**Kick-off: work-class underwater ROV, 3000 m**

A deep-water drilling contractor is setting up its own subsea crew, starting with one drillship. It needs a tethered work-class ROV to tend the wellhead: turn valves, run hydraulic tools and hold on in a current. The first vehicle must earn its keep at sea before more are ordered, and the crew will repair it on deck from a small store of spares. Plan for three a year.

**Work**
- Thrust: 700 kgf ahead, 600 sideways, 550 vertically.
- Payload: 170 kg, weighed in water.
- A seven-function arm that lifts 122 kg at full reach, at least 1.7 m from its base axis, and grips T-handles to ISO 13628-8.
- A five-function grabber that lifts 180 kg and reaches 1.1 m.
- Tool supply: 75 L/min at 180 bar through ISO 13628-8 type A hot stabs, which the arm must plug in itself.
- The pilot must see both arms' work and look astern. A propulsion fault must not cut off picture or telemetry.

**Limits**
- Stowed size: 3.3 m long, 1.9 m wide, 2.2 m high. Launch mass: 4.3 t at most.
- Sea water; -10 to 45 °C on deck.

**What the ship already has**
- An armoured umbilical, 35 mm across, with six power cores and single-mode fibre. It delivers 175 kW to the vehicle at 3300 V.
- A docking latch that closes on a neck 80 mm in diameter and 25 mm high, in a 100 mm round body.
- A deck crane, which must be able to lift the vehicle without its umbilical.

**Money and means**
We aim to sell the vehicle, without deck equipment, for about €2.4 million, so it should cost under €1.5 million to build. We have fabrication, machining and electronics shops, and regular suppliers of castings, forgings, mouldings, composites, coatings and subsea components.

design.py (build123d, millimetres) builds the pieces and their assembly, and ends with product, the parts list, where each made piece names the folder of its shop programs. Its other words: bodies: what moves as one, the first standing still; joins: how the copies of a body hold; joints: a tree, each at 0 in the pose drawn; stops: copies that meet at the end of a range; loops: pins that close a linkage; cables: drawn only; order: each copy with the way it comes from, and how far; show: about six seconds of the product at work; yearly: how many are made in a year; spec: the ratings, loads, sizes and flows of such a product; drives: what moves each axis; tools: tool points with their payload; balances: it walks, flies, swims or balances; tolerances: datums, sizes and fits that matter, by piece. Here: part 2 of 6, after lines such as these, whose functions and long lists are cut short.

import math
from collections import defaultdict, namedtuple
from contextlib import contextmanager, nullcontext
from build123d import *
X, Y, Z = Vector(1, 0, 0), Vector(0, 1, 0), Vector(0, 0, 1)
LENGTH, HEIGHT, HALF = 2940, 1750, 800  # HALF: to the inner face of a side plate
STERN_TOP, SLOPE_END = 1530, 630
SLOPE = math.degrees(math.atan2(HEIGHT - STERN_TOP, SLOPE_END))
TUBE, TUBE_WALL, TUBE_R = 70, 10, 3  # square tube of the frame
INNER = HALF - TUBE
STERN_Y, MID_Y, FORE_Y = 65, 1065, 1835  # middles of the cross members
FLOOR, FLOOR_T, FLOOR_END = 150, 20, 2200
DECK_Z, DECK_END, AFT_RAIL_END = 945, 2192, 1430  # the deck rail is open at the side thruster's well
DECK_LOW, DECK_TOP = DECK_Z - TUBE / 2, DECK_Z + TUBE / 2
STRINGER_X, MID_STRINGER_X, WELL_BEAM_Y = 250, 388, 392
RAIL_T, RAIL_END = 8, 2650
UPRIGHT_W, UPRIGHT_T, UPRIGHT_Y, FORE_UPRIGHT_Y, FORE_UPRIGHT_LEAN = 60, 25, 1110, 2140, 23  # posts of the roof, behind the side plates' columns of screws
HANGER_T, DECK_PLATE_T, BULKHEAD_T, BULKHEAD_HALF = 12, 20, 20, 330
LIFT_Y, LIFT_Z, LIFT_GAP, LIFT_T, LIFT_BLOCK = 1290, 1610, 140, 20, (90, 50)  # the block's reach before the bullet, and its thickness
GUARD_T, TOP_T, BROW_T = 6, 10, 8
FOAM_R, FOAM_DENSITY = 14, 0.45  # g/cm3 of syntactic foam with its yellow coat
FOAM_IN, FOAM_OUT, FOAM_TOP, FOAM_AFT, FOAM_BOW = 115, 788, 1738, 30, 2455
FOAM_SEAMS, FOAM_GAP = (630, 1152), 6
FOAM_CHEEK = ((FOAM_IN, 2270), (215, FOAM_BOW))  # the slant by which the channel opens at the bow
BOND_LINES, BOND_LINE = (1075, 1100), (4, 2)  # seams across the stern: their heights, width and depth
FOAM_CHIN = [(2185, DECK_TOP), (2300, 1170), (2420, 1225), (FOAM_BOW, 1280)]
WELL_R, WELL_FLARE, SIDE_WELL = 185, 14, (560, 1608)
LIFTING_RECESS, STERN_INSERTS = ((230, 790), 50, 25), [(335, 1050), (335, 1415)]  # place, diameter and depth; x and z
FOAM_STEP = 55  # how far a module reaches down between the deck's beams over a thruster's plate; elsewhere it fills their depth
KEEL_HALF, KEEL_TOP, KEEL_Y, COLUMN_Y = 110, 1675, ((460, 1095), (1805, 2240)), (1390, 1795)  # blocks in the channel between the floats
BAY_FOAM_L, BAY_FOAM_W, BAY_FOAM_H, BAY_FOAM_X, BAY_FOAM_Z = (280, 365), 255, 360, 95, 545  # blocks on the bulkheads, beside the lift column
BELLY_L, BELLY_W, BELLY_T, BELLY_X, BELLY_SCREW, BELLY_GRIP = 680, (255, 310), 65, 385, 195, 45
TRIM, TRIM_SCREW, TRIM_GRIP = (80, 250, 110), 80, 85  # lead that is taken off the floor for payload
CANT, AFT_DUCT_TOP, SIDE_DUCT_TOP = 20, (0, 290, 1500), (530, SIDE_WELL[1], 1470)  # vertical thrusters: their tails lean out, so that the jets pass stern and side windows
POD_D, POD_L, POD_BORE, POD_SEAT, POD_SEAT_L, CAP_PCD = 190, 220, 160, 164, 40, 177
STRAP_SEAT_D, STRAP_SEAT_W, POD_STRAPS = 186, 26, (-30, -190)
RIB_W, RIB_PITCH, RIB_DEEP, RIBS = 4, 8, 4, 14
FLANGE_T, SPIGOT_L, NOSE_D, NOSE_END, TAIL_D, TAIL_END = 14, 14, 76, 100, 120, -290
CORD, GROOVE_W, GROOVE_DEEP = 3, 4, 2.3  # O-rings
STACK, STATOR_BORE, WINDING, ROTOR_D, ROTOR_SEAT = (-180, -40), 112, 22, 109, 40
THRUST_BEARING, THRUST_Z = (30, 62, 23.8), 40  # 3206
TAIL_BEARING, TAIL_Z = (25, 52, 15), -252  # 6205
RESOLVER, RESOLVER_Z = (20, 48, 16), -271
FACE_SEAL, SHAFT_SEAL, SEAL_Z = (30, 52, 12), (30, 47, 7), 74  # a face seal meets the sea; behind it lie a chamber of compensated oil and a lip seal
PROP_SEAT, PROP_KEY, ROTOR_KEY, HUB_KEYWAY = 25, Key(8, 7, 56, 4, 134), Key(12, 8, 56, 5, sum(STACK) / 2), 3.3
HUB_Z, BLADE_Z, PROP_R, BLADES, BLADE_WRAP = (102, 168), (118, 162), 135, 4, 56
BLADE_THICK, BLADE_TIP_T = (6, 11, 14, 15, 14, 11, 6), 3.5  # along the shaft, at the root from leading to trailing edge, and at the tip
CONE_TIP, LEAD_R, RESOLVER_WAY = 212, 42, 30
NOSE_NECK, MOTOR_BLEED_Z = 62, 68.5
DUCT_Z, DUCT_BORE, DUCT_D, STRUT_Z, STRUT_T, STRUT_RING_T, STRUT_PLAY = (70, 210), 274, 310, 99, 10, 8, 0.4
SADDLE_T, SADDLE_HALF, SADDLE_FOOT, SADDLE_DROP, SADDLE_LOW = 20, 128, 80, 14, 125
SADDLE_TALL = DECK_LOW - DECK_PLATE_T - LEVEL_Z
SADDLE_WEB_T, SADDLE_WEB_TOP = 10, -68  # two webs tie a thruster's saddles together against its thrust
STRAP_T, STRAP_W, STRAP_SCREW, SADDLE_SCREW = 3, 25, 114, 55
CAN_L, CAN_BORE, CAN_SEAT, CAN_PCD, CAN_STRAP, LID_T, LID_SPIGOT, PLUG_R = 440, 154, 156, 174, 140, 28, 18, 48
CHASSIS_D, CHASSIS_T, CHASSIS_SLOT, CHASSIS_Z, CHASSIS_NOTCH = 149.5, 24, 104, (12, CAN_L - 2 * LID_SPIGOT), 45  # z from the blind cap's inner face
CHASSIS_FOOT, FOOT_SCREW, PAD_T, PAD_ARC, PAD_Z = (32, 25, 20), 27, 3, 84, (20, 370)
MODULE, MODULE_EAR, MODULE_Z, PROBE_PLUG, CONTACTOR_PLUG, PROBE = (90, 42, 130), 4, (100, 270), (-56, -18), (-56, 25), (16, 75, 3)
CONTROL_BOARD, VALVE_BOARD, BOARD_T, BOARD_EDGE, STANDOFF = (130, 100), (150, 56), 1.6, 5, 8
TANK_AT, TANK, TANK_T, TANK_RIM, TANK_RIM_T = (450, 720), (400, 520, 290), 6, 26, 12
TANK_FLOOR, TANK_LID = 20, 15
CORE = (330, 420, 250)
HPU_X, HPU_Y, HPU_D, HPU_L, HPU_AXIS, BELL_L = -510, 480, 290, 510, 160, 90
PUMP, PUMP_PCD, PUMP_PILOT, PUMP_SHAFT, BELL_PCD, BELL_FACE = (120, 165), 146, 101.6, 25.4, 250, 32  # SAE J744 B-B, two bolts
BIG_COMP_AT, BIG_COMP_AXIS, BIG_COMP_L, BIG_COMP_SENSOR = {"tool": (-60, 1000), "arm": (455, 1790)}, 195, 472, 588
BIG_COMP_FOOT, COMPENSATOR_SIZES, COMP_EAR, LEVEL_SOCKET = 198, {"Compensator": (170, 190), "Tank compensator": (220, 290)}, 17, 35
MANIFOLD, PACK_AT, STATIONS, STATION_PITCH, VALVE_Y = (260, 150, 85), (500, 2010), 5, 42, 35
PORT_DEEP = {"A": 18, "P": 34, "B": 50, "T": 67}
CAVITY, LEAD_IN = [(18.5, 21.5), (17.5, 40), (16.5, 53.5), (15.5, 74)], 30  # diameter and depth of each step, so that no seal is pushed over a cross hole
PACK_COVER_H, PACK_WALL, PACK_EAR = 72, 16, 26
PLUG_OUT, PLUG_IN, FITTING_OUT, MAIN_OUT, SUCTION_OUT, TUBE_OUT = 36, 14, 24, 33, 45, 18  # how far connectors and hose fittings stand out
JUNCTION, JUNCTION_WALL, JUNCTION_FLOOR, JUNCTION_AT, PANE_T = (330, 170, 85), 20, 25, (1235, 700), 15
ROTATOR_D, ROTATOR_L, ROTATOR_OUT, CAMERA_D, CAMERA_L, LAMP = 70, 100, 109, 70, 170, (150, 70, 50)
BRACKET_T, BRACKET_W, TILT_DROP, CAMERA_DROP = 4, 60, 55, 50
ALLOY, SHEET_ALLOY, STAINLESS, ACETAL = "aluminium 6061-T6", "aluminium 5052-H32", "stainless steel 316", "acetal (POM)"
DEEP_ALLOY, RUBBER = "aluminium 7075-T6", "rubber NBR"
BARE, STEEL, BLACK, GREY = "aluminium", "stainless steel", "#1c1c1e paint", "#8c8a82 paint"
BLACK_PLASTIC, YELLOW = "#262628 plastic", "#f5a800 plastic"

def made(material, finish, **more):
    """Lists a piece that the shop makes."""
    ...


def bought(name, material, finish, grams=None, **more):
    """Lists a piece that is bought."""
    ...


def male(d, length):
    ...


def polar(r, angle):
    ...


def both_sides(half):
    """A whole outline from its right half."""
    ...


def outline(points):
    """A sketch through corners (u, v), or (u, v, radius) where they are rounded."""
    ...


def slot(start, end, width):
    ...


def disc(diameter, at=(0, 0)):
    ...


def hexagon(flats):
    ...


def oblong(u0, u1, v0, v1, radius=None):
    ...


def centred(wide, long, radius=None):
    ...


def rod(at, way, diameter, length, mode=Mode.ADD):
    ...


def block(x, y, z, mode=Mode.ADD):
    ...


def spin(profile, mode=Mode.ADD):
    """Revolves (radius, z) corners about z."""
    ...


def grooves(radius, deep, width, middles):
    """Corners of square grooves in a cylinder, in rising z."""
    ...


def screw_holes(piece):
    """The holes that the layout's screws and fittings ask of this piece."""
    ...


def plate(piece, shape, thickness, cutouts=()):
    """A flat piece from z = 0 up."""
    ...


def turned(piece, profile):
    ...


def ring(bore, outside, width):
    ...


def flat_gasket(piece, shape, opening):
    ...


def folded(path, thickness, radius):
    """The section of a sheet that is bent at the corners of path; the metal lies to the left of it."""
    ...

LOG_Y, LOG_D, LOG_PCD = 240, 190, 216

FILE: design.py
# ================================================================ buoyancy: blocks of syntactic foam, which their maker bonds, machines and coats; their steel inserts are drawn as threads in the foam
def slope_z(y, below):
    return STERN_TOP + y * math.tan(math.radians(SLOPE)) - below / math.cos(math.radians(SLOPE))


def aft_well():
    """Round the canted thruster, and flared toward the stern."""
    reach = 3 * WELL_R
    lip = Vector(*polar(WELL_R, WELL_FLARE))
    mouth = lip + Vector(*polar(reach, WELL_FLARE - 90))
    with BuildSketch(Plane(AFT_DUCT_TOP, x_dir=X, z_dir=(0, *polar(1, 90 - CANT)))) as section:
        Circle(WELL_R)
        add(outline(both_sides([(mouth.X, mouth.Y), (lip.X, lip.Y)])))
    return section.sketch


def buoyancy(piece, which, side):
    """A module as it lies on the deck; side 1 is starboard."""
    aft, fore = {"aft": (FOAM_AFT, FOAM_SEAMS[0]), "mid": (FOAM_SEAMS[0] + FOAM_GAP, FOAM_SEAMS[1]), "fore": (FOAM_SEAMS[1] + FOAM_GAP, FOAM_BOW)}[which]
    plan = [(FOAM_IN, aft), (FOAM_OUT, aft), (FOAM_OUT, fore), (FOAM_IN, fore)]
    flank = [(aft - 1, DECK_TOP), (fore + 1, DECK_TOP), (fore + 1, FOAM_TOP), (aft - 1, FOAM_TOP)]
    (x, y), r, room, half = SIDE_WELL, WELL_R, 5, TUBE / 2
    post, outer_bay = (HALF - UPRIGHT_T - 2, HALF), (STRINGER_X + half + room, INNER - room)
    inner_bay, well_bay, abaft_well = (FOAM_IN + FOAM_R, MID_STRINGER_X - half - 3 * room), (MID_STRINGER_X + half + 6 * room, INNER - room), (aft + FOAM_R, AFT_RAIL_END - TUBE - room)
    steps = {"aft": [(outer_bay, (STERN_Y + half + 5 * room, fore - FOAM_R), FOAM_STEP)], "mid": [(outer_bay, (aft + FOAM_R, MID_Y - half - room), TUBE)],
             "fore": [(inner_bay, abaft_well, TUBE), (well_bay, abaft_well, TUBE), (inner_bay, (COLUMN_Y[0] + 40, FORE_Y - half - room), TUBE),
                      (outer_bay, (FORE_Y + half + room, DECK_END - TUBE - room), FOAM_STEP)]}[which]
    if which == "aft":
        flank[2:] = [(end, slope_z(end, GUARD_T + RAIL_T + 8)) for end in (fore + 1, aft - 1)]
    if which == "fore":
        plan = [*plan[:2], (FOAM_OUT, y - r), (x - r, y - r, r - 5), (x - r, y + r, r - 5), (FOAM_OUT, y + r), plan[2], FOAM_CHEEK[1], (*FOAM_CHEEK[0], 100)]
        flank[1:2] = [*FOAM_CHIN[:3], (fore + 1, FOAM_CHIN[3][1])]
    with BuildPart() as part:
        extrude(outline(plan), HEIGHT, dir=Z)
        extrude(Plane.YZ * outline(flank), HALF, both=True, mode=Mode.INTERSECT)
        if which == "aft":
            extrude(aft_well(), HEIGHT / 2, both=True, mode=Mode.SUBTRACT)
        fillet([edge for edge in part.edges() if is_corner(part.part, edge)], FOAM_R)
        for z in BOND_LINES if which == "aft" else ():
            block((FOAM_IN, FOAM_OUT), (aft, aft + BOND_LINE[1]), (z - BOND_LINE[0] / 2, z + BOND_LINE[0] / 2), Mode.SUBTRACT)
        for across, along, deep in steps:
            extrude(Pos(0, 0, DECK_TOP) * oblong(*across, *along, FOAM_R), deep, dir=-Z)
        if which == "mid":
            block(post, (UPRIGHT_Y - UPRIGHT_W / 2 - 2 * room, fore), (DECK_TOP, FOAM_TOP), Mode.SUBTRACT)
            rod((*LIFTING_RECESS[0], FOAM_TOP), -Z, *LIFTING_RECESS[1:], Mode.SUBTRACT)
        if which == "fore":  # stepped back for the leaning post, and relieved for the mast's ribs
            foot = FORE_UPRIGHT_Y - UPRIGHT_W / 2 - 3 * room
            head = foot + (FOAM_TOP - DECK_TOP) * math.tan(math.radians(FORE_UPRIGHT_LEAN))
            extrude(Plane.YZ.offset(post[0]) * outline([(foot, DECK_TOP), (fore, DECK_TOP), (fore, FOAM_TOP), (head, FOAM_TOP)]), UPRIGHT_T, dir=X, mode=Mode.SUBTRACT)
            block((MID_STRINGER_X - half - room, x), (y - 50, y + 50), (DECK_TOP, DECK_TOP + 90), Mode.SUBTRACT)
        if side < 0:
            mirror(about=Plane.YZ, mode=Mode.REPLACE)
        screw_holes(piece)
    return part.part


def is_corner(solid, edge):
    a, b = (face.normal_at(edge @ 0.5) for face in solid.faces() if any(edge.is_same(e) for e in face.edges()))
    return a.dot(b) < 0.999


def syntactic(litres):
    return bought(f"buoyancy module {litres} L, syntactic foam (epoxy resin with glass microspheres) for 3000 m, 450 kg/m3, polyurethane coat, stainless inserts", "resin", YELLOW, round(1000 * litres * FOAM_DENSITY))


@syntactic(255)
def make_port_aft_buoyancy():
    return buoyancy("Port aft buoyancy", "aft", -1)


@syntactic(255)
def make_starboard_aft_buoyancy():
    return buoyancy("Starboard aft buoyancy", "aft", 1)


@syntactic(273)
def make_port_mid_buoyancy():
    return buoyancy("Port mid buoyancy", "mid", -1)


@syntactic(273)
def make_starboard_mid_buoyancy():
    return buoyancy("Starboard mid buoyancy", "mid", 1)


@syntactic(535)
def make_port_fore_buoyancy():
    return buoyancy("Port fore buoyancy", "fore", -1)


@syntactic(535)
def make_starboard_fore_buoyancy():
    return buoyancy("Starboard fore buoyancy", "fore", 1)


def trim_block(long, wide, high, notch=0):
    grams = round((long * high - notch) * wide * FOAM_DENSITY / 1000)
    return bought(f"syntactic trim foam block {long} x {wide} x {high}, 3000 m, 450 kg/m3, coated, with inserts", "resin", BLACK, grams)


KEEL_L, KEEL_H, KEEL_NOTCH, BEAM_NOTCH = [fore - aft for aft, fore in KEEL_Y], KEEL_TOP - DECK_LOW, (115, 260), (TUBE, TUBE + 5)
COLUMN = (COLUMN_Y[1] - COLUMN_Y[0], LIFT_GAP - 4, LIFT_Z - 50 - FLOOR)


def keel_foam(piece, long, notches):
    """notches: the length and height of each, by the end at which it lies."""
    with BuildPart() as part:
        extrude(centred(2 * KEEL_HALF, long, 10), KEEL_H)
        for end, (run, high) in notches.items():
            block((-KEEL_HALF, KEEL_HALF), sorted((end * (long / 2 - run), end * long / 2)), (0, high), Mode.SUBTRACT)
        screw_holes(piece)
    return part.part


@trim_block(KEEL_L[0], 2 * KEEL_HALF, KEEL_H, math.prod(BEAM_NOTCH))
def make_aft_keel_foam():
    """Notched over the deck beam."""
    return keel_foam("Aft keel foam", KEEL_L[0], {1: BEAM_NOTCH})


@trim_block(KEEL_L[1], 2 * KEEL_HALF, KEEL_H, math.prod(BEAM_NOTCH) + math.prod(KEEL_NOTCH))
def make_fore_keel_foam():
    """Notched over the deck beam, and for the swing of the main camera."""
    return keel_foam("Fore keel foam", KEEL_L[1], {-1: BEAM_NOTCH, 1: KEEL_NOTCH})


@trim_block(*COLUMN)
def make_column_foam():
    return plate("Column foam", centred(COLUMN[1], COLUMN[0], 10), COLUMN[2])


@trim_block(BAY_FOAM_L[0], BAY_FOAM_W, BAY_FOAM_H)
def make_aft_bay_foam():
    return plate("Aft bay foam", centred(BAY_FOAM_W, BAY_FOAM_H, 10), BAY_FOAM_L[0])


@trim_block(BAY_FOAM_L[1], BAY_FOAM_W, BAY_FOAM_H)
def make_fore_bay_foam():
    return plate("Fore bay foam", centred(BAY_FOAM_W, BAY_FOAM_H, 10), BAY_FOAM_L[1])


@trim_block(BELLY_L, BELLY_W[0], BELLY_T)
def make_narrow_belly_foam():
    return plate("Narrow belly foam", centred(BELLY_L, BELLY_W[0], 10), BELLY_T)


@trim_block(BELLY_L, BELLY_W[1], BELLY_T)
def make_wide_belly_foam():
    return plate("Wide belly foam", centred(BELLY_L, BELLY_W[1], 10), BELLY_T)


# ================================================================ thruster: oil-filled, direct drive, 14 kW at 1800 rpm
def spigot(seat, length):
    """A spigot from z = -length to 0 with its lead-in and O-ring groove."""
    r = seat / 2 - 0.04
    return [(r - 1, -length), (r, 2 - length), *grooves(r, GROOVE_DEEP, GROOVE_W, [-length / 2 + 1]), (r, 0)]


def strap_seats(middles):
    return grooves(POD_D / 2, (POD_D - STRAP_SEAT_D) / 2, STRAP_SEAT_W, middles)


POD_RIBS = grooves(POD_D / 2, RIB_DEEP, RIB_W, [-POD_L / 2 + RIB_PITCH * (k - (RIBS - 1) / 2) for k in range(RIBS)])
POD_PROFILE = [(POD_SEAT / 2 + 0.7, -POD_L), (POD_D / 2 - 0.5, -POD_L), (POD_D / 2, 0.5 - POD_L), *strap_seats(POD_STRAPS[1:]), *POD_RIBS, *strap_seats(POD_STRAPS[:1]),
               (POD_D / 2, -0.5), (POD_D / 2 - 0.5, 0), (POD_SEAT / 2 + 0.7, 0), (POD_SEAT / 2, -2), (POD_SEAT / 2, -POD_SEAT_L), (POD_BORE / 2, -POD_SEAT_L),
               (POD_BORE / 2, POD_SEAT_L - POD_L), (POD_SEAT / 2, POD_SEAT_L - POD_L), (POD_SEAT / 2, 2 - POD_L)]


@made(ALLOY, BLACK)
def make_oil_filled_pod():
    return turned("Oil filled pod", POD_PROFILE)


THRUST_END, CAP_ROOM = THRUST_Z + THRUST_BEARING[2], 75
CHAMBER_Z = (SEAL_Z + SHAFT_SEAL[2], NOSE_END - FACE_SEAL[2])
NOSE_PROFILE = [(CAP_ROOM, -SPIGOT_L), *spigot(POD_SEAT, SPIGOT_L), (POD_D / 2, 0), (POD_D / 2, FLANGE_T), (CAP_ROOM, FLANGE_T), (CAP_ROOM, FLANGE_T + STRUT_RING_T + 2), (NOSE_D / 2, NOSE_NECK),
                (NOSE_D / 2, NOSE_END - 1), (NOSE_D / 2 - 1, NOSE_END), (FACE_SEAL[1] / 2 + 0.4, NOSE_END), (FACE_SEAL[1] / 2, NOSE_END - 1), (FACE_SEAL[1] / 2, CHAMBER_Z[1]),
                (SHAFT_SEAL[1] / 2 + 0.5, CHAMBER_Z[1]), (SHAFT_SEAL[1] / 2 + 0.5, CHAMBER_Z[0] + 1), (SHAFT_SEAL[1] / 2, CHAMBER_Z[0]), (SHAFT_SEAL[1] / 2, SEAL_Z), (17, SEAL_Z),
                (17, SEAL_Z - 2), (27.5, SEAL_Z - 2), (27.5, THRUST_END), (THRUST_BEARING[1] / 2, THRUST_END), (THRUST_BEARING[1] / 2, THRUST_Z),
                (32.5, THRUST_Z), (32.5, THRUST_Z - 2.15), (THRUST_BEARING[1] / 2, THRUST_Z - 2.15), (THRUST_BEARING[1] / 2, 33), (CAP_ROOM, -11)]


@made(ALLOY, BLACK)
def make_nose_cap():
    return turned("Nose cap", NOSE_PROFILE)


def tail_z(z):
    """The tail cap is drawn as the nose cap is, from its seat outward."""
    return -POD_L - z


TAIL_PROFILE = [(CAP_ROOM, -SPIGOT_L), *spigot(POD_SEAT, SPIGOT_L), (POD_D / 2, 0), (POD_D / 2, FLANGE_T), (CAP_ROOM + 5, FLANGE_T), (CAP_ROOM + 5, 30), (TAIL_D / 2, tail_z(TAIL_END)),
                (0, tail_z(TAIL_END)), (0, tail_z(RESOLVER_Z) + 4), (RESOLVER[1] / 2 - 4, tail_z(RESOLVER_Z) + 4), (RESOLVER[1] / 2 - 4, tail_z(RESOLVER_Z)), (RESOLVER[1] / 2, tail_z(RESOLVER_Z)),
                *grooves(RESOLVER[1] / 2, RESOLVER[1] / 2 - RESOLVER_WAY - 3, 6, [tail_z(RESOLVER_Z) - 5])[::-1], (RESOLVER[1] / 2, tail_z(TAIL_Z) + 1), (TAIL_BEARING[1] / 2, tail_z(TAIL_Z) + 1), (TAIL_BEARING[1] / 2, 11), (TAIL_BEARING[1] / 2 + 1, 10), (60, 10), (CAP_ROOM, -5)]


@made(ALLOY, BLACK)
def make_tail_cap():
    return turned("Tail cap", TAIL_PROFILE)


def stepped(start, steps, chamfer=0.5):
    """A solid shaft from start through (diameter, end) steps, with a lead-in on each free shoulder."""
    corners, sizes = [(0, start)], [0, *(d for d, _ in steps), 0]
    for before, (d, end), after in zip(sizes, steps, sizes[2:]):
        corners += [(d / 2 - chamfer, start), (d / 2, start + chamfer)] if d - before > 4 * chamfer else [(d / 2, start)]
        corners += [(d / 2, end - chamfer), (d / 2 - chamfer, end)] if d - after > 4 * chamfer else [(d / 2, end)]
        start = end
    return [*corners, (0, start)]


GROUND_SEATS = [(TAIL_BEARING[0] + 0.01, TAIL_Z + TAIL_BEARING[2]), (ROTOR_SEAT - 0.04, STACK[1]), (THRUST_BEARING[0] + 0.01, THRUST_END), (SHAFT_SEAL[0], HUB_Z[0])]  # diameter, end
SHAFT_STEPS = sorted([*GROUND_SEATS, (RESOLVER[0] - 0.04, RESOLVER_Z + RESOLVER[2]), (32, STACK[0]), (46, STACK[1] + 10), (37, THRUST_Z), (28.6, THRUST_END + 1.6), (PROP_SEAT - 0.02, HUB_Z[1] - 2)],
                     key=lambda step: step[1])


KEYED_SEATS = {PROP_KEY: PROP_SEAT, ROTOR_KEY: ROTOR_SEAT}


def keyway(key):
    return slot((0, key.z - (key.long - key.wide) / 2), (0, key.z + (key.long - key.wide) / 2), key.wide)


@made(STAINLESS, STEEL)
def make_thruster_shaft():
    with BuildPart() as part:
        spin(stepped(RESOLVER_Z, SHAFT_STEPS))
        for key, seat in KEYED_SEATS.items():
            extrude(Plane.YZ.offset(seat / 2 - key.sunk) * keyway(key), key.high, dir=X, mode=Mode.SUBTRACT)
        screw_holes("Thruster shaft")
    return part.part


def blade_stations():
    """Height and angle of each radial section of a blade: a true screw, its pitch about one diameter."""
    last = len(BLADE_THICK) - 1
    return [Pos(0, 0, BLADE_Z[0] + (BLADE_Z[1] - BLADE_Z[0]) * k / last) * Rot(0, 0, BLADE_WRAP * (k / last - 0.5)) for k in range(last + 1)]


def propeller_casting(bore):
    tips = (PROP_R - 9, PROP_R - 2.5, *[PROP_R] * 3, PROP_R - 2.5, PROP_R - 9)
    sections = [outline([(NOSE_D / 2 - 6, -thick / 2), (tip, -BLADE_TIP_T / 2), (tip, BLADE_TIP_T / 2), (NOSE_D / 2 - 6, thick / 2)]) for thick, tip in zip(BLADE_THICK, tips)]
    blade = Solid.make_loft([(at * (Plane.XZ * section)).wire() for at, section in zip(blade_stations(), sections)])
    with BuildPart() as part:
        spin([(bore / 2, HUB_Z[0]), (NOSE_D / 2, HUB_Z[0]), (NOSE_D / 2, HUB_Z[1]), (bore / 2, HUB_Z[1])])
        with PolarLocations(0, BLADES):
            add(blade)
    return part.part


@made("aluminium A356", BLACK)
def make_propeller():
    with BuildPart() as part:
        add(propeller_casting(PROP_SEAT))
        block((0, PROP_SEAT / 2 + HUB_KEYWAY), (-PROP_KEY.wide / 2, PROP_KEY.wide / 2), HUB_Z, Mode.SUBTRACT)
    return part.part


CONE_SEAT = CONE_TIP - 14
CONE_PROFILE = [(5.5, HUB_Z[1]), (27, HUB_Z[1]), (27, HUB_Z[1] + 10), (24, HUB_Z[1] + 22), (18, HUB_Z[1] + 35), (11, CONE_TIP), (9, CONE_TIP), (9, CONE_SEAT), (5.5, CONE_SEAT)]


@made(STAINLESS, STEEL)
def make_hub_cone():
    return turned("Hub cone", CONE_PROFILE)


@made(SHEET_ALLOY, BLACK)
def make_strut_ring():
    return plate("Strut ring", disc(POD_D + 6), STRUT_RING_T, [disc(2 * CAP_ROOM + 0.6)])


@made(SHEET_ALLOY, BLACK)
def make_duct_strut():
    """x is the radius, y runs along the shaft."""
    foot, pad = FLANGE_T + STRUT_RING_T, DUCT_BORE / 2 - STRUT_PLAY
    return plate("Duct strut", outline([(CAP_ROOM + 2, foot), (POD_D / 2 + 1, foot), (pad, STRUT_Z - 22), (pad, STRUT_Z + 13), (pad - 27, STRUT_Z + 13, 5), (CAP_ROOM + 2, foot + 30, 10)]), STRUT_T)


DUCT_PROFILE = [(DUCT_D / 2 - 6, DUCT_Z[0]), (DUCT_D / 2 - 2, DUCT_Z[0] + 2), (DUCT_D / 2, DUCT_Z[0] + 8), (DUCT_D / 2, 125), (DUCT_BORE / 2 + 8, DUCT_Z[1]), (DUCT_BORE / 2 + 4, DUCT_Z[1]),
                (DUCT_BORE / 2, 170), (DUCT_BORE / 2, DUCT_Z[0] + 16), (DUCT_BORE / 2 + 2, DUCT_Z[0] + 8), (DUCT_BORE / 2 + 6, DUCT_Z[0] + 2), (DUCT_BORE / 2 + 9, DUCT_Z[0])]


@made(ACETAL, "#1c1c1e plastic")
def make_duct():
    return turned("Duct", DUCT_PROFILE)


MOTOR = "frameless oil-cooled permanent-magnet motor 160 x 140, 600 V, 14 kW, 75 N m"


@bought(MOTOR, "copper", "copper", 11500)
def make_motor_stator():
    low, high, r = *STACK, STATOR_BORE / 2
    return turned("Motor stator", [(r + 2, low - WINDING), (CAP_ROOM - 1, low - WINDING), (CAP_ROOM - 1, low), (POD_BORE / 2 - 0.1, low), (POD_BORE / 2 - 0.1, high), (POD_SEAT / 2 - 0.2, high),
                                   (POD_SEAT / 2 - 0.2, high + 5), (CAP_ROOM - 1, high + 5), (CAP_ROOM - 1, high + WINDING), (r + 2, high + WINDING), (r + 2, high), (r, high), (r, low), (r + 2, low)])


@bought(MOTOR, "steel C45", "dark grey paint", 7600)
def make_motor_rotor():
    with BuildPart() as part:
        add(ring(ROTOR_SEAT, ROTOR_D, STACK[1] - STACK[0]))
        block((0, ROTOR_SEAT / 2 + HUB_KEYWAY), (-ROTOR_KEY.wide / 2, ROTOR_KEY.wide / 2), (0, STACK[1] - STACK[0]), Mode.SUBTRACT)
    return part.part


def inner_ring(bore, outside, width):
    return ring(bore, bore + 0.32 * (outside - bore), width)


def outer_ring(bore, outside, width):
    return ring(bore + 0.32 * (outside - bore) + 0.1, outside, width)


@bought("double-row angular-contact ball bearing 3206, 30 x 62 x 23.8", "bearing steel 100Cr6", "bright steel", 90)
def make_thrust_bearing_inner():
    return inner_ring(*THRUST_BEARING)


@bought("double-row angular-contact ball bearing 3206, 30 x 62 x 23.8", "bearing steel 100Cr6", "bright steel", 200)
def make_thrust_bearing_outer():
    return outer_ring(*THRUST_BEARING)


@bought("BEARING 6205", "bearing steel 100Cr6", "bright steel")
def make_tail_bearing_inner():
    return inner_ring(*TAIL_BEARING)


@bought("BEARING 6205", "bearing steel 100Cr6", "bright steel")
def make_tail_bearing_outer():
    return outer_ring(*TAIL_BEARING)


@bought("frameless resolver 48 x 16, bore 20", "steel C45", "bright steel", 45)
def make_resolver_rotor():
    return ring(RESOLVER[0], 31, RESOLVER[2])


@bought("frameless resolver 48 x 16, bore 20", "steel C45", "copper", 95)
def make_resolver_stator():
    return ring(32, RESOLVER[1] - 0.06, RESOLVER[2])


@bought("rotary shaft seal 30 x 47 x 7, type A, nbr", RUBBER, "black rubber", 16)
def make_shaft_seal():
    bore, outside, width = SHAFT_SEAL
    return turned("Shaft seal", [(bore / 2 + 1, 0), (outside / 2, 0), (outside / 2, width), (outside / 2 - 1.5, width), (outside / 2 - 1.5, 2), (bore / 2 + 2.5, 2), (bore / 2 + 2.5, width - 1), (bore / 2, width - 1), (bore / 2, width - 2)])


SEAL_UNIT = "unitised mechanical face seal 30 x 52 x 12, silicon carbide faces, sprung, nbr boot, for sea water against oil, 10 bar"


@bought(SEAL_UNIT, STAINLESS, STEEL, 55)
def make_face_seal_case():
    """Holds the sprung face, which stands still."""
    r, wide = FACE_SEAL[1] / 2 + 0.03, FACE_SEAL[2]
    return turned("Face seal case", [(18, 0), (r, 0), (r, wide), (20, wide), (20, wide - 1), (r - 1.5, wide - 1), (r - 1.5, 6), (18, 6)])


@bought(SEAL_UNIT, STAINLESS, STEEL, 30)
def make_face_seal_sleeve():
    """Grips the shaft and carries the running face, so that nothing rubs on the shaft."""
    r, wide = FACE_SEAL[0] / 2 - 0.02, FACE_SEAL[2]
    return turned("Face seal sleeve", [(r, 0), (17, 0), (17, 6.05), (23, 6.05), (23, wide - 2), (17, wide - 2), (17, wide), (r, wide)])


def circlip(inside, outside, thickness):
    with BuildPart() as part:
        add(ring(inside, outside, thickness))
        block((-2, 2), (-outside, 0), (0, thickness), Mode.SUBTRACT)
    return part.part


@bought("shaft circlip DIN 471 30 x 1.5, groove 28.6 x 1.6", "stainless spring steel 301", STEEL, 3, flexible=True)
def make_shaft_circlip():
    return circlip(28.6, 35.6, 1.5)


@bought("bore circlip DIN 472 62 x 2, groove 65 x 2.15", "stainless spring steel 301", STEEL, 11, flexible=True)
def make_bore_circlip():
    return circlip(54, 65, 2)


@bought("parallel key DIN6885 A 8 x 7 x 56, stainless", STAINLESS, STEEL, 24)
def make_propeller_key():
    return plate("Propeller key", keyway(PROP_KEY), PROP_KEY.high)


@bought("parallel key DIN6885 A 12 x 8 x 56, stainless", STAINLESS, STEEL, 40)
def make_rotor_key():
    return plate("Rotor key", keyway(ROTOR_KEY), ROTOR_KEY.high)


def o_ring(bore):
    with BuildPart() as part:
        Torus((bore + CORD) / 2, CORD / 2)
    return part.part


POD_RING, CAN_RING = (round(seat - 2 * GROOVE_DEEP) for seat in (POD_SEAT, CAN_SEAT))


@bought(f"ORING {POD_RING}x{CORD}", RUBBER, "black rubber")
def make_pod_seal():
    return o_ring(POD_RING)


FEED_THROUGHS = {16: (22, 24), 20: (27, 30), 25: (32, 35), 32: (41, 44)}  # stud: across the flats, and over the plug's sleeve


def feed_through(d):
    flats, r = FEED_THROUGHS[d][0], FEED_THROUGHS[d][1] / 2
    with BuildPart() as part:
        rod((0, 0, -PLUG_IN), Z, d, PLUG_IN)
        extrude(hexagon(flats), 10)
        spin([(0, 10), (r - 3, 10), (r - 3, 14), (r, 14), (r, PLUG_OUT - 4), (r - 3, PLUG_OUT), (0, PLUG_OUT)])
    return part.part


def keyed(what, d, duty, key, grams):
    """Each duty has a shell or a key of its own, so that no plug goes into the socket of another voltage."""
    return bought(f"subsea {what} M{d} x 1.5 with face O-ring and plug, {duty}, key {key}, 600 bar", STAINLESS, STEEL, grams, threads=male(d, PLUG_IN))


@keyed("power penetrator", 20, "3.6 kV, 3 x 60 A and earth", "A", 230)
def make_penetrator():
    return feed_through(20)


@keyed("power penetrator", 32, "1 kV, 3 x 160 A and earth, for 4 x 35 mm2", "B", 520)
def make_feeder_penetrator():
    return feed_through(32)


@keyed("power penetrator", 25, "1 kV DC, 2 x 125 A and earth, for 3 x 25 mm2", "C", 330)
def make_bus_penetrator():
    return feed_through(25)


@keyed("bulkhead connector", 16, "600 V, 3 x 50 A, earth and three pairs", "D", 140)
def make_thruster_connector():
    return feed_through(16)


@keyed("bulkhead connector", 16, "250 V, 3 x 16 A and earth", "E", 140)
def make_feed_connector():
    return feed_through(16)


@keyed("bulkhead connector", 20, "24 V, 4 x 40 A and data", "F", 230)
def make_trunk_connector():
    return feed_through(20)


@keyed("bulkhead connector", 16, "24 V to 40 A, data and video", "G", 140)
def make_connector():
    return feed_through(16)


@keyed("optical feed-through", 16, "two single-mode fibres, pressure-blocked", "H", 140)
def make_fibre_penetrator():
    return feed_through(16)


@bought("subsea micro bulkhead connector M8 with face O-ring and keyed plug, 24 V and data, 600 bar", STAINLESS, STEEL, 22, threads=male(8, 8))
def make_sensor_plug():
    with BuildPart() as part:
        spin([(0, -8), (4, -8), (4, 0), (5, 0), (5, PLUG_OUT - 3), (3, PLUG_OUT), (0, PLUG_OUT)])
        for flat in ((4, 5), (-5, -4)):
            block((-5, 5), flat, (16, 22), Mode.SUBTRACT)
    return part.part


def hose_end(d, stud, flats, bore, out):
    with BuildPart() as part:
        rod((0, 0, -stud), Z, d, stud + out)
        extrude(hexagon(flats), out / 3)
        Hole(bore / 2)
    return part.part


@bought("hose fitting M14 x 1.5 ISO 9974 with face seal, stainless, 350 bar", STAINLESS, STEEL, 45, threads=male(14, 11))
def make_hose_fitting():
    return hose_end(14, 11, 19, 7.5, FITTING_OUT)


@bought("hose fitting M27 x 2 ISO 9974 with face seal, stainless, 250 bar", STAINLESS, STEEL, 150, threads=male(27, 16))
def make_main_fitting():
    return hose_end(27, 16, 32, 18, MAIN_OUT)


@bought("suction hose fitting M48 x 2 ISO 9974 with face seal, bore 38, stainless", STAINLESS, STEEL, 420, threads=male(48, 22))
def make_suction_fitting():
    return hose_end(48, 22, 55, 38, SUCTION_OUT)


@bought("compression fitting for 4 mm tube, M6 x 1 taper, stainless", STAINLESS, STEEL, 9, threads=male(6, 6))
def make_tube_fitting():
    with BuildPart() as part:
        rod((0, 0, -6), Z, 6, 6 + TUBE_OUT)
        for z in (2, TUBE_OUT - 7):
            extrude(Pos(0, 0, z) * hexagon(10), 6)
        Hole(1.25)
    return part.part


@bought("bleed screw with captive needle, M6 x 1 taper, stainless", STAINLESS, STEEL, 6, threads=male(6, 6))
def make_bleed_screw():
    with BuildPart() as part:
        rod((0, 0, -6), Z, 6, 20)
        extrude(Pos(0, 0, 2) * hexagon(8), 5)
    return part.part


def saddle(piece, height):
    """Its seat is centred on the origin, its foot lies at y = -height."""
    shape = outline(both_sides([(SADDLE_FOOT, -height), (SADDLE_FOOT, -min(height - 10, 150), 10), (SADDLE_HALF, -60, 20), (SADDLE_HALF, -SADDLE_DROP)]))
    window = [oblong(-40, 40, 40 - height, -130, 20)] if height > SADDLE_LOW else []
    return plate(piece, shape, SADDLE_T, [disc(STRAP_SEAT_D), *window])


@made(SHEET_ALLOY, BLACK)
def make_low_saddle():
    return saddle("Low saddle", SADDLE_LOW)


@made(SHEET_ALLOY, BLACK)
def make_tall_saddle():
    return saddle("Tall saddle", SADDLE_TALL)


def saddle_web(piece, height):
    """x runs along the pod, y as in the saddle."""
    half = (POD_STRAPS[0] - POD_STRAPS[1] - SADDLE_T) / 2
    return plate(piece, oblong(-half, half, -height, SADDLE_WEB_TOP), SADDLE_WEB_T)


@made(SHEET_ALLOY, BLACK)
def make_low_saddle_web():
    return saddle_web("Low saddle web", SADDLE_LOW)


@made(SHEET_ALLOY, BLACK)
def make_tall_saddle_web():
    return saddle_web("Tall saddle web", SADDLE_TALL)


STRAP_FOOT = 1 - SADDLE_DROP  # the screws draw this millimetre shut


@made(STAINLESS, BLACK)
def make_clamp_strap():
    r = STRAP_SEAT_D / 2
    with BuildSketch() as section:
        Circle(r + STRAP_T)
        Circle(r, mode=Mode.SUBTRACT)
        add(oblong(-SADDLE_HALF, SADDLE_HALF, 0, SADDLE_HALF), mode=Mode.INTERSECT)
        foot = folded([(r, 0), (r, STRAP_FOOT), (SADDLE_HALF, STRAP_FOOT)], STRAP_T, STRAP_T)
        add([foot, mirror(foot, Plane.YZ, mode=Mode.PRIVATE)])
    with BuildPart() as part:
        extrude(section.sketch, STRAP_W / 2, dir=Z, both=True)
        screw_holes("Clamp strap")
    return part.part


# ================================================================ one-atmosphere cans for drives and electronics
CAN_HALF = CAN_L / 2
CAN_PROFILE = [(CAN_SEAT / 2 + 0.7, -CAN_HALF), (POD_D / 2 - 0.5, -CAN_HALF), (POD_D / 2, 0.5 - CAN_HALF), *strap_seats((-CAN_STRAP, CAN_STRAP)), (POD_D / 2, CAN_HALF - 0.5), (POD_D / 2 - 0.5, CAN_HALF),
               (CAN_SEAT / 2 + 0.7, CAN_HALF), (CAN_SEAT / 2, CAN_HALF - 2), (CAN_SEAT / 2, CAN_HALF - 22), (CAN_BORE / 2, CAN_HALF - 25), (CAN_BORE / 2, 25 - CAN_HALF), (CAN_SEAT / 2, 22 - CAN_HALF),
               (CAN_SEAT / 2, 2 - CAN_HALF)]
LID_PROFILE = [(0, -LID_SPIGOT), *spigot(CAN_SEAT, LID_SPIGOT), (POD_D / 2, 0), (POD_D / 2, LID_T - 1), (POD_D / 2 - 1, LID_T), (0, LID_T)]


@made(DEEP_ALLOY, BLACK)
def make_pressure_can():
    return turned("Pressure can", CAN_PROFILE)


@made(DEEP_ALLOY, BLACK)
def make_blind_end_cap():
    return turned("Blind end cap", LID_PROFILE)


@made(DEEP_ALLOY, BLACK)
def make_connector_end_cap():
    return turned("Connector end cap", LID_PROFILE)


@made(DEEP_ALLOY, BLACK)
def make_drive_end_cap():
    return turned("Drive end cap", LID_PROFILE)


@made(DEEP_ALLOY, BLACK)
def make_power_end_cap():
    return turned("Power end cap", LID_PROFILE)


@bought(f"ORING {CAN_RING}x{CORD}", RUBBER, "black rubber")
def make_can_seal():
    return o_ring(CAN_RING)

@bought("pressure relief valve and vacuum test port M14 x 1.5 with face O-ring, opens at 0.7 bar, 600 bar outside", STAINLESS, STEEL, 45, threads=male(14, 11))
def make_vent_valve():
    with BuildPart() as part:
        rod((0, 0, -11), Z, 14, 26)
        extrude(hexagon(19), 8)
    return part.part


CHASSIS_END = CHASSIS_Z[1] - CHASSIS_NOTCH  # of the web


@made(ALLOY, BARE)
def make_chassis():
    """An H turned to the can's bore: the modules sit on its web, and its flanges lead their heat through the pads into the wall."""
    half, r = CHASSIS_SLOT / 2, CHASSIS_D / 2
    with BuildPart() as part:
        rod((0, 0, CHASSIS_Z[0]), Z, CHASSIS_D, CHASSIS_Z[1] - CHASSIS_Z[0])
        for faces in ((CHASSIS_T / 2, r), (-r, -CHASSIS_T / 2)):
            block((-half, half), faces, CHASSIS_Z, Mode.SUBTRACT)
        extrude(chassis_cut(CHASSIS_END), r, both=True, mode=Mode.SUBTRACT)
        screw_holes("Chassis")
    return part.part


def chassis_cut(start):
    return Plane.XZ * oblong(-CHASSIS_SLOT / 2, CHASSIS_SLOT / 2, start, CHASSIS_Z[1] + 12, 10)


@made(ALLOY, BARE)
def make_chassis_foot():
    return plate("Chassis foot", centred(*CHASSIS_FOOT[:2]), CHASSIS_FOOT[2])


@bought("thermal gap pad 110 x 350 x 3, graphite skin over foam, self-adhesive, 3 W/m K", "foam", "dark grey plastic", 60)
def make_thermal_pad():
    """Drawn as it is cut; the can's bore squeezes it by a quarter."""
    with BuildPart() as part:
        section = oblong(CHASSIS_D / 2, CHASSIS_D / 2 + PAD_T, *PAD_Z)
        revolve(Rot(0, 0, -PAD_ARC / 2) * (Plane.XZ * section), Axis.Z, PAD_ARC)
    return part.part


@bought("water probe, two gold contacts on a strip, with lead", "PBT-GF30", "green plastic", 6)
def make_water_probe():
    wide, long, thick = PROBE
    return plate("Water probe", oblong(-wide / 2, wide / 2, -10, long, 3), thick)


def module(piece):
    """A cased unit on y = 0, with an ear at each end and a row of keyed sockets."""
    wide, high, long = MODULE
    with BuildPart() as part:
        block((-wide / 2, wide / 2), (0, MODULE_EAR), (-long / 2 - 16, long / 2 + 16))
        block((-wide / 2, wide / 2), (0, high), (-long / 2, long / 2))
        block((-30, 30), (high, high + 8), (long / 2 - 20, long / 2 - 6))
        screw_holes(piece)
    return part.part


@bought("servo drive 600 V DC, 30 A, 50 A peak, with its DC fuse, resolver input, CANopen, safe torque off", ALLOY, "#c9a227 paint", 1100)
def make_thruster_drive():
    return module("Thruster drive")


@bought("three-phase bridge rectifier 1600 V 200 A with two outlets, each with its fuse, timed precharge (100 ohm) and DC contactor (24 V coil), and insulation monitor", ALLOY, "dark grey paint", 1400)
def make_rectifier():
    return module("Rectifier")


@bought("AC/DC power supply 230 V to 24 V, 1000 W, fused", ALLOY, "light grey paint", 950)
def make_instrument_supply():
    return module("Instrument supply")


@bought("24 V distribution module with eight electronic circuit breakers, 1 to 10 A", ALLOY, "light grey paint", 350)
def make_breaker_module():
    return module("Breaker module")


@bought("fibre multiplexer 24 V: 14 serial, 6 video, HD, gigabit Ethernet", ALLOY, "blue paint", 600)
def make_fibre_multiplexer():
    return module("Fibre multiplexer")


@bought("fibre-optic rate gyro 24 V, RS-232", ALLOY, "red paint", 700)
def make_rate_gyro():
    return module("Rate gyro")


def board_holes(size):
    return [(a * (size[0] / 2 - BOARD_EDGE), b * (size[1] / 2 - BOARD_EDGE)) for a in (-1, 1) for b in (-1, 1)]


def board(size):
    with BuildPart() as part:
        with BuildSketch():
            Rectangle(*size)
            with Locations(board_holes(size)):
                Circle(1.6, mode=Mode.SUBTRACT)
        extrude(amount=BOARD_T)
    return part.part


@made("FR4", "green")
def make_controller_board():
    return board(CONTROL_BOARD)


@made("FR4", "green")
def make_valve_driver_board():
    return board(VALVE_BOARD)


@bought("nickel-plated board pillar M3, 8 high, with stud", "brass C360", "nickel", 2,
        threads=[*male(3, 6), {"male": False, "d": 3, "pitch": 0.5, "from": [0, 0, STANDOFF], "to": [0, 0, 2]}])
def make_standoff():
    with BuildPart() as part:
        extrude(hexagon(5.5), STANDOFF)
        rod((0, 0, -6), Z, 3, 6)
        rod((0, 0, 2), Z, 3, STANDOFF, Mode.SUBTRACT)
    return part.part


# ================================================================ transformer tank and termination box: full of oil, at the sea's pressure
@made(SHEET_ALLOY, BLACK)
def make_tank_bottom():
    return plate("Tank bottom", centred(TANK[0] + 2 * TANK_RIM + 10, TANK[1] + 16, 10), TANK_FLOOR)


@made(SHEET_ALLOY, BLACK)
def make_oil_filled_tank_wall():
    """One side and one end; two of them close the tank."""
    wide, long, high = TANK
    with BuildPart() as part:
        extrude(folded([(-wide / 2 + TANK_T, -long / 2), (wide / 2, -long / 2), (wide / 2, long / 2)], TANK_T, 1.5 * TANK_T), high, dir=Z)
        screw_holes("Oil filled tank wall")
    return part.part


def tank_top():
    return centred(TANK[0] + 2 * TANK_RIM, TANK[1] + 2 * TANK_RIM, 20)


def tank_mouth():
    return centred(TANK[0] - 2 * TANK_T - 8, TANK[1] - 2 * TANK_T - 8, 12)


@made(SHEET_ALLOY, BLACK)
def make_tank_rim():
    return plate("Tank rim", tank_top(), TANK_RIM_T, [tank_mouth()])


@made(RUBBER, "black rubber")
def make_tank_gasket():
    return flat_gasket("Tank gasket", tank_top(), tank_mouth())


@made(SHEET_ALLOY, BLACK)
def make_oil_filled_tank_lid():
    return plate("Oil filled tank lid", tank_top(), TANK_LID)


@bought("oil-immersed three-phase transformer 3300 V to 440 V, 100 kVA, with a separate, screened 230 V winding of 4 kVA and a 160 A fuse in each 440 V phase, for oil at 300 bar", "steel DC01", "copper", 186000)
def make_transformer():
    wide, long, high = CORE
    with BuildPart() as part:
        block((-wide / 2, wide / 2), (-long / 2, long / 2), (0, 10))
        block((-75, 75), (-long / 2, long / 2), (0, high))
        for y in (-long / 3, 0, long / 3):
            extrude(Pos(0, y, 45) * centred(wide - 70, long / 3 - 4, 50), high - 90)
        for x in (-40, 0, 40):  # the fuses lie on the yoke
            rod((x, -150, high + 13), Y, 30, 80)
        screw_holes("Transformer")
    return part.part


def junction_room():
    return centred(JUNCTION[0] - 2 * JUNCTION_WALL, JUNCTION[1] - 2 * JUNCTION_WALL, 14)


@made(ALLOY, BLACK)
def make_oil_filled_junction_box():
    with BuildPart() as part:
        extrude(centred(*JUNCTION[:2], 10), JUNCTION[2])
        extrude(Pos(0, 0, JUNCTION_FLOOR) * junction_room(), JUNCTION[2], mode=Mode.SUBTRACT)
        screw_holes("Oil filled junction box")
    return part.part


@made(RUBBER, "black rubber")
def make_junction_gasket():
    return flat_gasket("Junction gasket", centred(*JUNCTION[:2], 10), junction_room())


@made("acrylic", "clear")
def make_junction_window():
    return plate("Junction window", centred(*JUNCTION[:2], 10), PANE_T)


@made(SHEET_ALLOY, BLACK)
def make_window_frame():
    return plate("Window frame", centred(*JUNCTION[:2], 10), GUARD_T, [oblong(-125, 80, -50, 50, 12)])


@made(SHEET_ALLOY, BLACK)
def make_box_hanger():
    return plate("Box hanger", oblong(-82, DECK_TOP - JUNCTION_AT[1], -70, 70, 10), HANGER_T)


def terminals(piece):
    with BuildPart() as part:
        block((-110, 110), (-35, 35), (0, 6))
        with GridLocations(30, 0, 6, 1):
            Box(26, 70, 36, align=(Align.CENTER, Align.CENTER, Align.MIN))
        screw_holes(piece)
    return part.part


@bought("modular terminal block to 3.3 kV 60 A, two sets of three poles, with fibre splice tray", "PBT-GF30", "#9fb48a plastic", 900)
def make_terminal_block():
    return terminals("Terminal block")


@bought("pressure-tolerant distribution block 24 V, two rails of 40 A, 28 outlets with solid-state fuses, and signal terminals", "PBT-GF30", "#9fb48a plastic", 900)
def make_fuse_block():
    return terminals("Fuse block")


# ================================================================ hydraulics: 75 kW, two pumps, 207 bar
@bought("oil-filled subsea induction motor 3300 V, 75 kW, 2950 rpm, foot and flange, O-ring on its register", "cast iron", BLACK, 215000)
def make_hpu_motor():
    """Its flange is at z = 0, its shaft points to +z and its feet to -y."""
    r = HPU_D / 2
    with BuildPart() as part:
        spin([(0, -HPU_L), (r - 45, -HPU_L), (r - 15, 30 - HPU_L), (r, 30 - HPU_L), (r, 55 - HPU_L), (r - 8, 55 - HPU_L), (r - 8, -30), (r, -30), (r, 0), (90, 0), (90, 4), (21, 4), (21, 42), (0, 42)])
        for z in (-110, 110 - HPU_L):
            block((-r - 35, r + 35), (-HPU_AXIS, 20 - HPU_AXIS), (z - 30, z + 30))
            block((-70, 70), (-HPU_AXIS, -100), (z - 30, z + 30))
        screw_holes("Hpu motor")
    return part.part


BELL_PROFILE = [(90.6, 0), (HPU_D / 2 - 5, 0), (HPU_D / 2 - 5, 18), (103, 18), (103, BELL_L - 1), (102, BELL_L), (PUMP_PILOT / 2 + 0.6, BELL_L), (PUMP_PILOT / 2 + 0.03, BELL_L - 1),
                (PUMP_PILOT / 2 + 0.03, BELL_L - BELL_FACE), (80, BELL_L - BELL_FACE), (80, 6), (90.05, 6), (90.05, 1)]


@made(ALLOY, BLACK)
def make_bell_housing():
    """Takes the motor's register and the pump's SAE B pilot; the motor's oil fills it through the front bearing."""
    return turned("Bell housing", BELL_PROFILE)


@bought("gear coupling, bores 42 and 25.4 with keys, 400 N m", "alloy steel 42CrMo4", "bright steel", 1900)
def make_pump_coupling():
    return turned("Pump coupling", [(20.985, 8), (42, 8), (42, 76), (PUMP_SHAFT / 2, 76), (PUMP_SHAFT / 2, 44), (20.985, 44)])


def pump(piece, shaft):
    """An axial piston pump from its SAE B flange at z = 0, with its regulator on top."""
    wide, long = PUMP
    with BuildPart() as part:
        flange = outline(both_sides([(30, -wide / 2, 20), (PUMP_PCD / 2 + 15, -16, 12), (PUMP_PCD / 2 + 15, 16, 12), (30, wide / 2, 20)]))
        extrude(flange, 16)
        extrude(Pos(0, 0, 16) * centred(wide, wide - 2, 30), long - 16)
        block((-30, 30), (wide / 2 - 10, wide / 2 + 35), (35, long - 25))
        if shaft:
            rod((0, 0, 0), -Z, PUMP_PILOT, 9)
            rod((0, 0, 0), -Z, PUMP_SHAFT, 44)
            extrude(Pos(0, 0, long - 20) * flange, 20)
        screw_holes(piece)
    return part.part


@bought("variable axial piston pump 30 cm3, 3000 rpm, 207 bar, 88 L/min, case drain, through drive, O-ring on its pilot", "cast iron", BLACK, 19000)
def make_arm_pump():
    return pump("Arm pump", True)


@bought("variable axial piston pump 30 cm3, 3000 rpm, 207 bar, 88 L/min, case drain, rear unit", "cast iron", BLACK, 16000)
def make_tool_pump():
    return pump("Tool pump", False)


@bought("pressure compensator and reservoir 15.8 L, 0.2 bar, level sensor, relief valve, on cradle, with its oil", ACETAL, "#24262c plastic", 38000)
def make_reservoir():
    """Oil chamber toward +z, flooded spring housing with two rows of slots toward 0; its feet point to -y."""
    with BuildPart() as part:
        spin([(0, 0), (175, 0), (175, 25), (164, 40), (164, 300), (183, 300), (183, 320), (164, 320), (164, 400), (180, 415), (180, BIG_COMP_L), (35, BIG_COMP_L),
              (22, BIG_COMP_L + 23), (10, BIG_COMP_L + 23), (10, BIG_COMP_SENSOR), (0, BIG_COMP_SENSOR)])
        rod((0, 0, 12), Z, 310, 250, Mode.SUBTRACT)
        for z, start in ((75, 0), (175, 22.5)):
            for k in range(4):
                extrude(Rot(0, 0, start + 45 * k) * Plane.XZ * slot((0, z - 18), (0, z + 18), 46), 200, both=True, mode=Mode.SUBTRACT)
        for z in (0, 430):
            block((-BIG_COMP_FOOT - 15, BIG_COMP_FOOT + 15), (-BIG_COMP_AXIS, 15 - BIG_COMP_AXIS), (z, z + 30))
            block((-60, 60), (-BIG_COMP_AXIS, -160), (z, z + 30))
        screw_holes("Reservoir")
    return part.part


def small_compensator(piece):
    """Its foot points to -y; its port, its relief valve and the socket of its level sensor point to +z."""
    d, long = COMPENSATOR_SIZES[piece]
    r, seam = d / 2, long / 2 - 5
    with BuildPart() as part:
        spin([(0, 0), (r - 12, 0), (r, 12), (r, seam), (r + 5, seam), (r + 5, seam + 15), (r, seam + 15), (r, long - 25), (r - 25, long), (0, long)])
        block((-45, 45), (-r - 10, 25 - r), (30, 80))
        block((-r - COMP_EAR - 12, r + COMP_EAR + 12), (-r - 10, -r), (30, 80))
        socket((0, LEVEL_SOCKET, long + 12), Z)
        rod((-LEVEL_SOCKET, 0, long), Z, 18, 14)
        screw_holes(piece)
    return part.part


@bought("pressure compensator 2.5 L, 0.2 bar, clear chamber, level sensor, relief valve, with its oil", ACETAL, "#b5b35a plastic", 5200)
def make_compensator():
    return small_compensator("Compensator")


@bought("pressure compensator 6 L, 0.2 bar, level sensor, relief valve, with its transformer oil", ACETAL, "#24262c plastic", 12000)
def make_tank_compensator():
    return small_compensator("Tank compensator")


def filter_unit(piece):
    with BuildPart() as part:
        extrude(centred(150, 100, 10), 15)
        extrude(centred(100, 100, 10), 120)
        spin([(0, 120), (44, 120), (44, 280), (30, 300), (12, 300), (12, 315), (0, 315)])
        screw_holes(piece)
    return part.part


@bought("pressure filter 10 micron, 250 bar, 100 L/min, with relief valve, its tank port and two gauge ports", ALLOY, BLACK, 7300)
def make_arm_filter():
    return filter_unit("Arm filter")


@bought("pressure filter 10 micron, 250 bar, 100 L/min, with relief valve, its tank port, two gauge ports and pilot-operated shut-off valve", ALLOY, BLACK, 8000)
def make_tool_filter():
    return filter_unit("Tool filter")


def stations():
    return [STATION_PITCH * (k - (STATIONS - 1) / 2) for k in range(STATIONS)]


@made(ALLOY, BLACK)
def make_manifold():
    """Five stepped valve cavities between the pressure and the tank gallery; the work ports face +y."""
    steps = [(0, 0), (CAVITY[0][0] / 2, 0)]
    for (d, deep), (next_d, _) in zip(CAVITY, CAVITY[1:]):
        steps += [(d / 2, -deep), (next_d / 2, -deep - (d - next_d) / 2 / math.tan(math.radians(LEAD_IN)))]
    with BuildPart() as cavity:
        spin([*steps, (CAVITY[-1][0] / 2, -CAVITY[-1][1]), (0, -CAVITY[-1][1])])
    with BuildPart() as part:
        extrude(centred(*MANIFOLD[:2]), MANIFOLD[2])
        with Locations([(x, VALVE_Y, MANIFOLD[2]) for x in stations()]):
            add(cavity.part, mode=Mode.SUBTRACT)
        screw_holes("Manifold")
    return part.part


@made(SHEET_ALLOY, BLACK)
def make_pack_foot():
    return plate("Pack foot", centred(MANIFOLD[0] + 2 * PACK_EAR, MANIFOLD[1], 8), HANGER_T)


def pack_room():
    return centred(MANIFOLD[0] - 2 * PACK_WALL, MANIFOLD[1] - 2 * PACK_WALL + 8, 12)


@made(ALLOY, BLACK)
def make_oil_filled_valve_cover():
    with BuildPart() as part:
        extrude(centred(*MANIFOLD[:2], 8), PACK_COVER_H)
        extrude(pack_room(), PACK_COVER_H - 15, mode=Mode.SUBTRACT)
        screw_holes("Oil filled valve cover")
    return part.part


@made(RUBBER, "black rubber")
def make_valve_cover_gasket():
    return flat_gasket("Valve cover gasket", centred(*MANIFOLD[:2], 8), pack_room())


@bought("proportional 4/3 cartridge solenoid valve M20 x 1.5 with load locks, 24 V 0.8 A, 250 bar", "steel C45", "black plastic", 250, threads=male(20, 10))
def make_cartridge_valve():
    """Its lands, with their seals, part the four ports."""
    lands = [corner for (_, step), (d, _) in zip(CAVITY, CAVITY[1:]) for corner in ((5.5, -step - 1.5), (d / 2 - 0.03, -step - 1.5), (d / 2 - 0.03, -step - 6.5), (5.5, -step - 6.5))]
    with BuildPart() as part:
        spin([(0, 0), (10, 0), (10, -10), (5.5, -10), *lands, (5.5, -PORT_DEEP["T"]), (0, -PORT_DEEP["T"])])
        extrude(hexagon(24), 8)
        rod((0, 0, 8), Z, 23, 44)
    return part.part


@bought("port plug M14 x 1.5 ISO 9974 with face seal, stainless", STAINLESS, STEEL, 25, threads=male(14, 11))
def make_port_plug():
    with BuildPart() as part:
        rod((0, 0, -11), Z, 14, 11)
        extrude(hexagon(19), 7)
    return part.part


# ================================================================ cameras, lamps, sensors, anodes and trim
ROTATOR_SOCKET, CAMERA_SOCKET, LAMP_SOCKET = (0, -ROTATOR_D / 2 - 10, 48), (0, -CAMERA_L / 2 - 12, CAMERA_D / 2 + 4), (58, -LAMP[1] / 2 - 12, LAMP[2] / 2)
SONAR_SOCKET, LOG_SOCKET, PUCK_SOCKET, SENSOR_L = (0, 0, -12), (0, 0, 277), (0, -62, 16), 60


def socket(mouth, way):
    rod(mouth, -way, 14, 14)


ROTATOR_STOP = 105  # from the lug to each stop pin
ROTATOR = "oil-filled subsea rotator 24 V: gear motor, 100:1 strain wave gear, encoder, 20 N m"


@bought(ROTATOR, ALLOY, BLACK, 1150)
def make_rotator_housing():
    r = ROTATOR_D / 2
    with BuildPart() as part:
        spin([(0, 0), (r - 2, 0), (r, 2), (r, 30), (r - 2, 32), (r - 2, 78), (r, 80), (r, ROTATOR_L), (20.05, ROTATOR_L), (20.05, 85), (23.05, 85), (23.05, 77.9), (0, 77.9)])
        socket(ROTATOR_SOCKET, -Y)
        for side in (-1, 1):
            rod((*polar(r - 4, 90 + side * ROTATOR_STOP), ROTATOR_L), Z, 6, 7)
        screw_holes("Rotator housing")
    return part.part


@bought(ROTATOR, STAINLESS, STEEL, 250)
def make_rotator_output():
    with BuildPart() as part:
        spin([(0, 78), (23, 78), (23, 84.9), (20, 84.9), (20, ROTATOR_L + 1), (27, ROTATOR_L + 1), (27, ROTATOR_OUT), (0, ROTATOR_OUT)])
        block((-3, 3), (25, ROTATOR_D / 2 - 1), (ROTATOR_L + 1, ROTATOR_OUT - 2))  # meets the stop pins
        screw_holes("Rotator output")
    return part.part


def bracket(piece, path):
    with BuildPart() as part:
        extrude(Plane.XZ * folded(path, BRACKET_T, BRACKET_T), BRACKET_W / 2, both=True)
        screw_holes(piece)
    return part.part


TILT_BACK = -ROTATOR_L / 2 - 4  # the tilt rotator's rear face


@made(SHEET_ALLOY, BLACK)
def make_pan_bracket():
    """Sits on the pan output at z = 0 and holds the tilt rotator by its rear face."""
    return bracket("Pan bracket", [(TILT_BACK - BRACKET_T, TILT_DROP + 25), (TILT_BACK - BRACKET_T, 0), (30, 0)])


@made(SHEET_ALLOY, BLACK)
def make_camera_bracket():
    """Its origin is on the tilt axis; the cameras stand on top of it."""
    face = TILT_BACK + ROTATOR_OUT + BRACKET_T
    return bracket("Camera bracket", [(face, -27), (face, CAMERA_DROP + BRACKET_T), (-55, CAMERA_DROP + BRACKET_T)])


def camera(piece):
    """Looks along +y; its foot is at z = 0."""
    r = CAMERA_D / 2
    with BuildPart() as part:
        rod((0, -CAMERA_L / 2, r + 4), Y, CAMERA_D - 6, CAMERA_L)
        rod((0, CAMERA_L / 2 - 40, r + 4), Y, CAMERA_D, 40)
        rod((0, CAMERA_L / 2 - 5, r + 4), Y, CAMERA_D - 20, 5, Mode.SUBTRACT)
        block((-12, 12), (-30, 30), (0, 15))
        socket(CAMERA_SOCKET, -Y)
        screw_holes(piece)
    return part.part


@bought("subsea HD colour zoom camera 24 V 8 W, 3000 m", "titanium grade 2", "dark grey paint", 1400)
def make_zoom_camera():
    return camera("Zoom camera")


@bought("subsea low-light camera 24 V 4 W, 3000 m", "titanium grade 2", BLACK, 1200)
def make_low_light_camera():
    return camera("Low light camera")


@bought("subsea wide-angle colour camera 24 V 4 W, 3000 m", "titanium grade 2", BLACK, 1200)
def make_wide_angle_camera():
    return camera("Wide angle camera")


@bought("subsea utility camera 24 V 3 W, 3000 m", "titanium grade 2", BLACK, 1100)
def make_utility_camera():
    return camera("Utility camera")


@bought("subsea LED lamp 24 V 130 W, dimmable, 3000 m", ALLOY, "#55575c paint", 1100)
def make_lamp():
    """Shines along +y; its foot is at z = 0."""
    wide, long, high = LAMP
    with BuildPart() as part:
        extrude(Plane.XZ * oblong(-wide / 2, wide / 2, 0, high, 8), long / 2, both=True)
        extrude(Plane.XZ.offset(-long / 2) * oblong(10 - wide / 2, wide / 2 - 10, 10, high - 10, 5), 4, dir=-Y, mode=Mode.SUBTRACT)
        socket(LAMP_SOCKET, -Y)
        screw_holes("Lamp")
    return part.part


@bought("scanning sonar 24 V 10 W, 3000 m", ALLOY, "#1f3140 paint", 3200)
def make_sonar():
    """Upright, its foot toward -y."""
    with BuildPart() as part:
        spin([(0, 0), (40, 0), (45, 5), (45, 40), (48, 40), (48, 52), (45, 52), (45, 110), (48, 110), (48, 122), (45, 122), (45, 215), (32, 235), (0, 235)])
        block((-75, 75), (-55, -45), (60, 100))
        block((-25, 25), (-50, -30), (60, 100))
        socket(SONAR_SOCKET, -Z)
        screw_holes("Sonar")
    return part.part


@bought("Doppler log with altimeter, depth and temperature sensor, 24 V 12 W, 3000 m", ALLOY, "#d9c521 paint", 9500)
def make_doppler_log():
    r = LOG_D / 2
    return turned("Doppler log", [(0, 0), (LOG_PCD / 2 + 12, 0), (LOG_PCD / 2 + 12, 12), (r, 12), (r, 190), (r - 25, 215), (r - 25, 265), (7, 265), (7, LOG_SOCKET[2]), (0, LOG_SOCKET[2])])


def puck(piece):
    with BuildPart() as part:
        spin([(0, 0), (50, 0), (50, 30), (42, 34), (42, 55), (30, 66), (0, 66)])
        socket(PUCK_SOCKET, -Y)
        screw_holes(piece)
    return part.part


@bought("fluxgate compass 24 V, 3000 m housing", ACETAL, BLACK_PLASTIC, 800)
def make_compass():
    return puck("Compass")


@bought("acoustic transponder 24 V, 3000 m", ALLOY, "dark grey paint", 1100)
def make_transponder():
    return puck("Transponder")


@bought("zinc hull anode 0.6 kg, bolt-on", "zinc", "zinc", 600)
def make_anode():
    with BuildPart() as part:
        extrude(slot((-65, 0), (65, 0), 22), 5)
        extrude(outline([(-48, -12, 6), (48, -25, 16), (48, 25, 16), (-48, 12, 6)]), 22)
        screw_holes("Anode")
    return part.part


@bought("lead trim weight 24 kg, painted", "lead", "#6b6e73 paint", 24000)
def make_trim_weight():
    return plate("Trim weight", centred(*TRIM[:2], 10), TRIM[2])


@bought("subsea pressure gauge 63, 0 to 400 bar, liquid filled, back entry M14 x 1.5", STAINLESS, STEEL, 260, threads=male(14, 11))
def make_gauge():
    with BuildPart() as part:
        spin([(0, -11), (7, -11), (7, 0), (10, 0), (10, 10), (31.5, 10), (31.5, 36), (34, 36), (34, 42), (29, 42), (29, 40), (0, 40)])
    return part.part
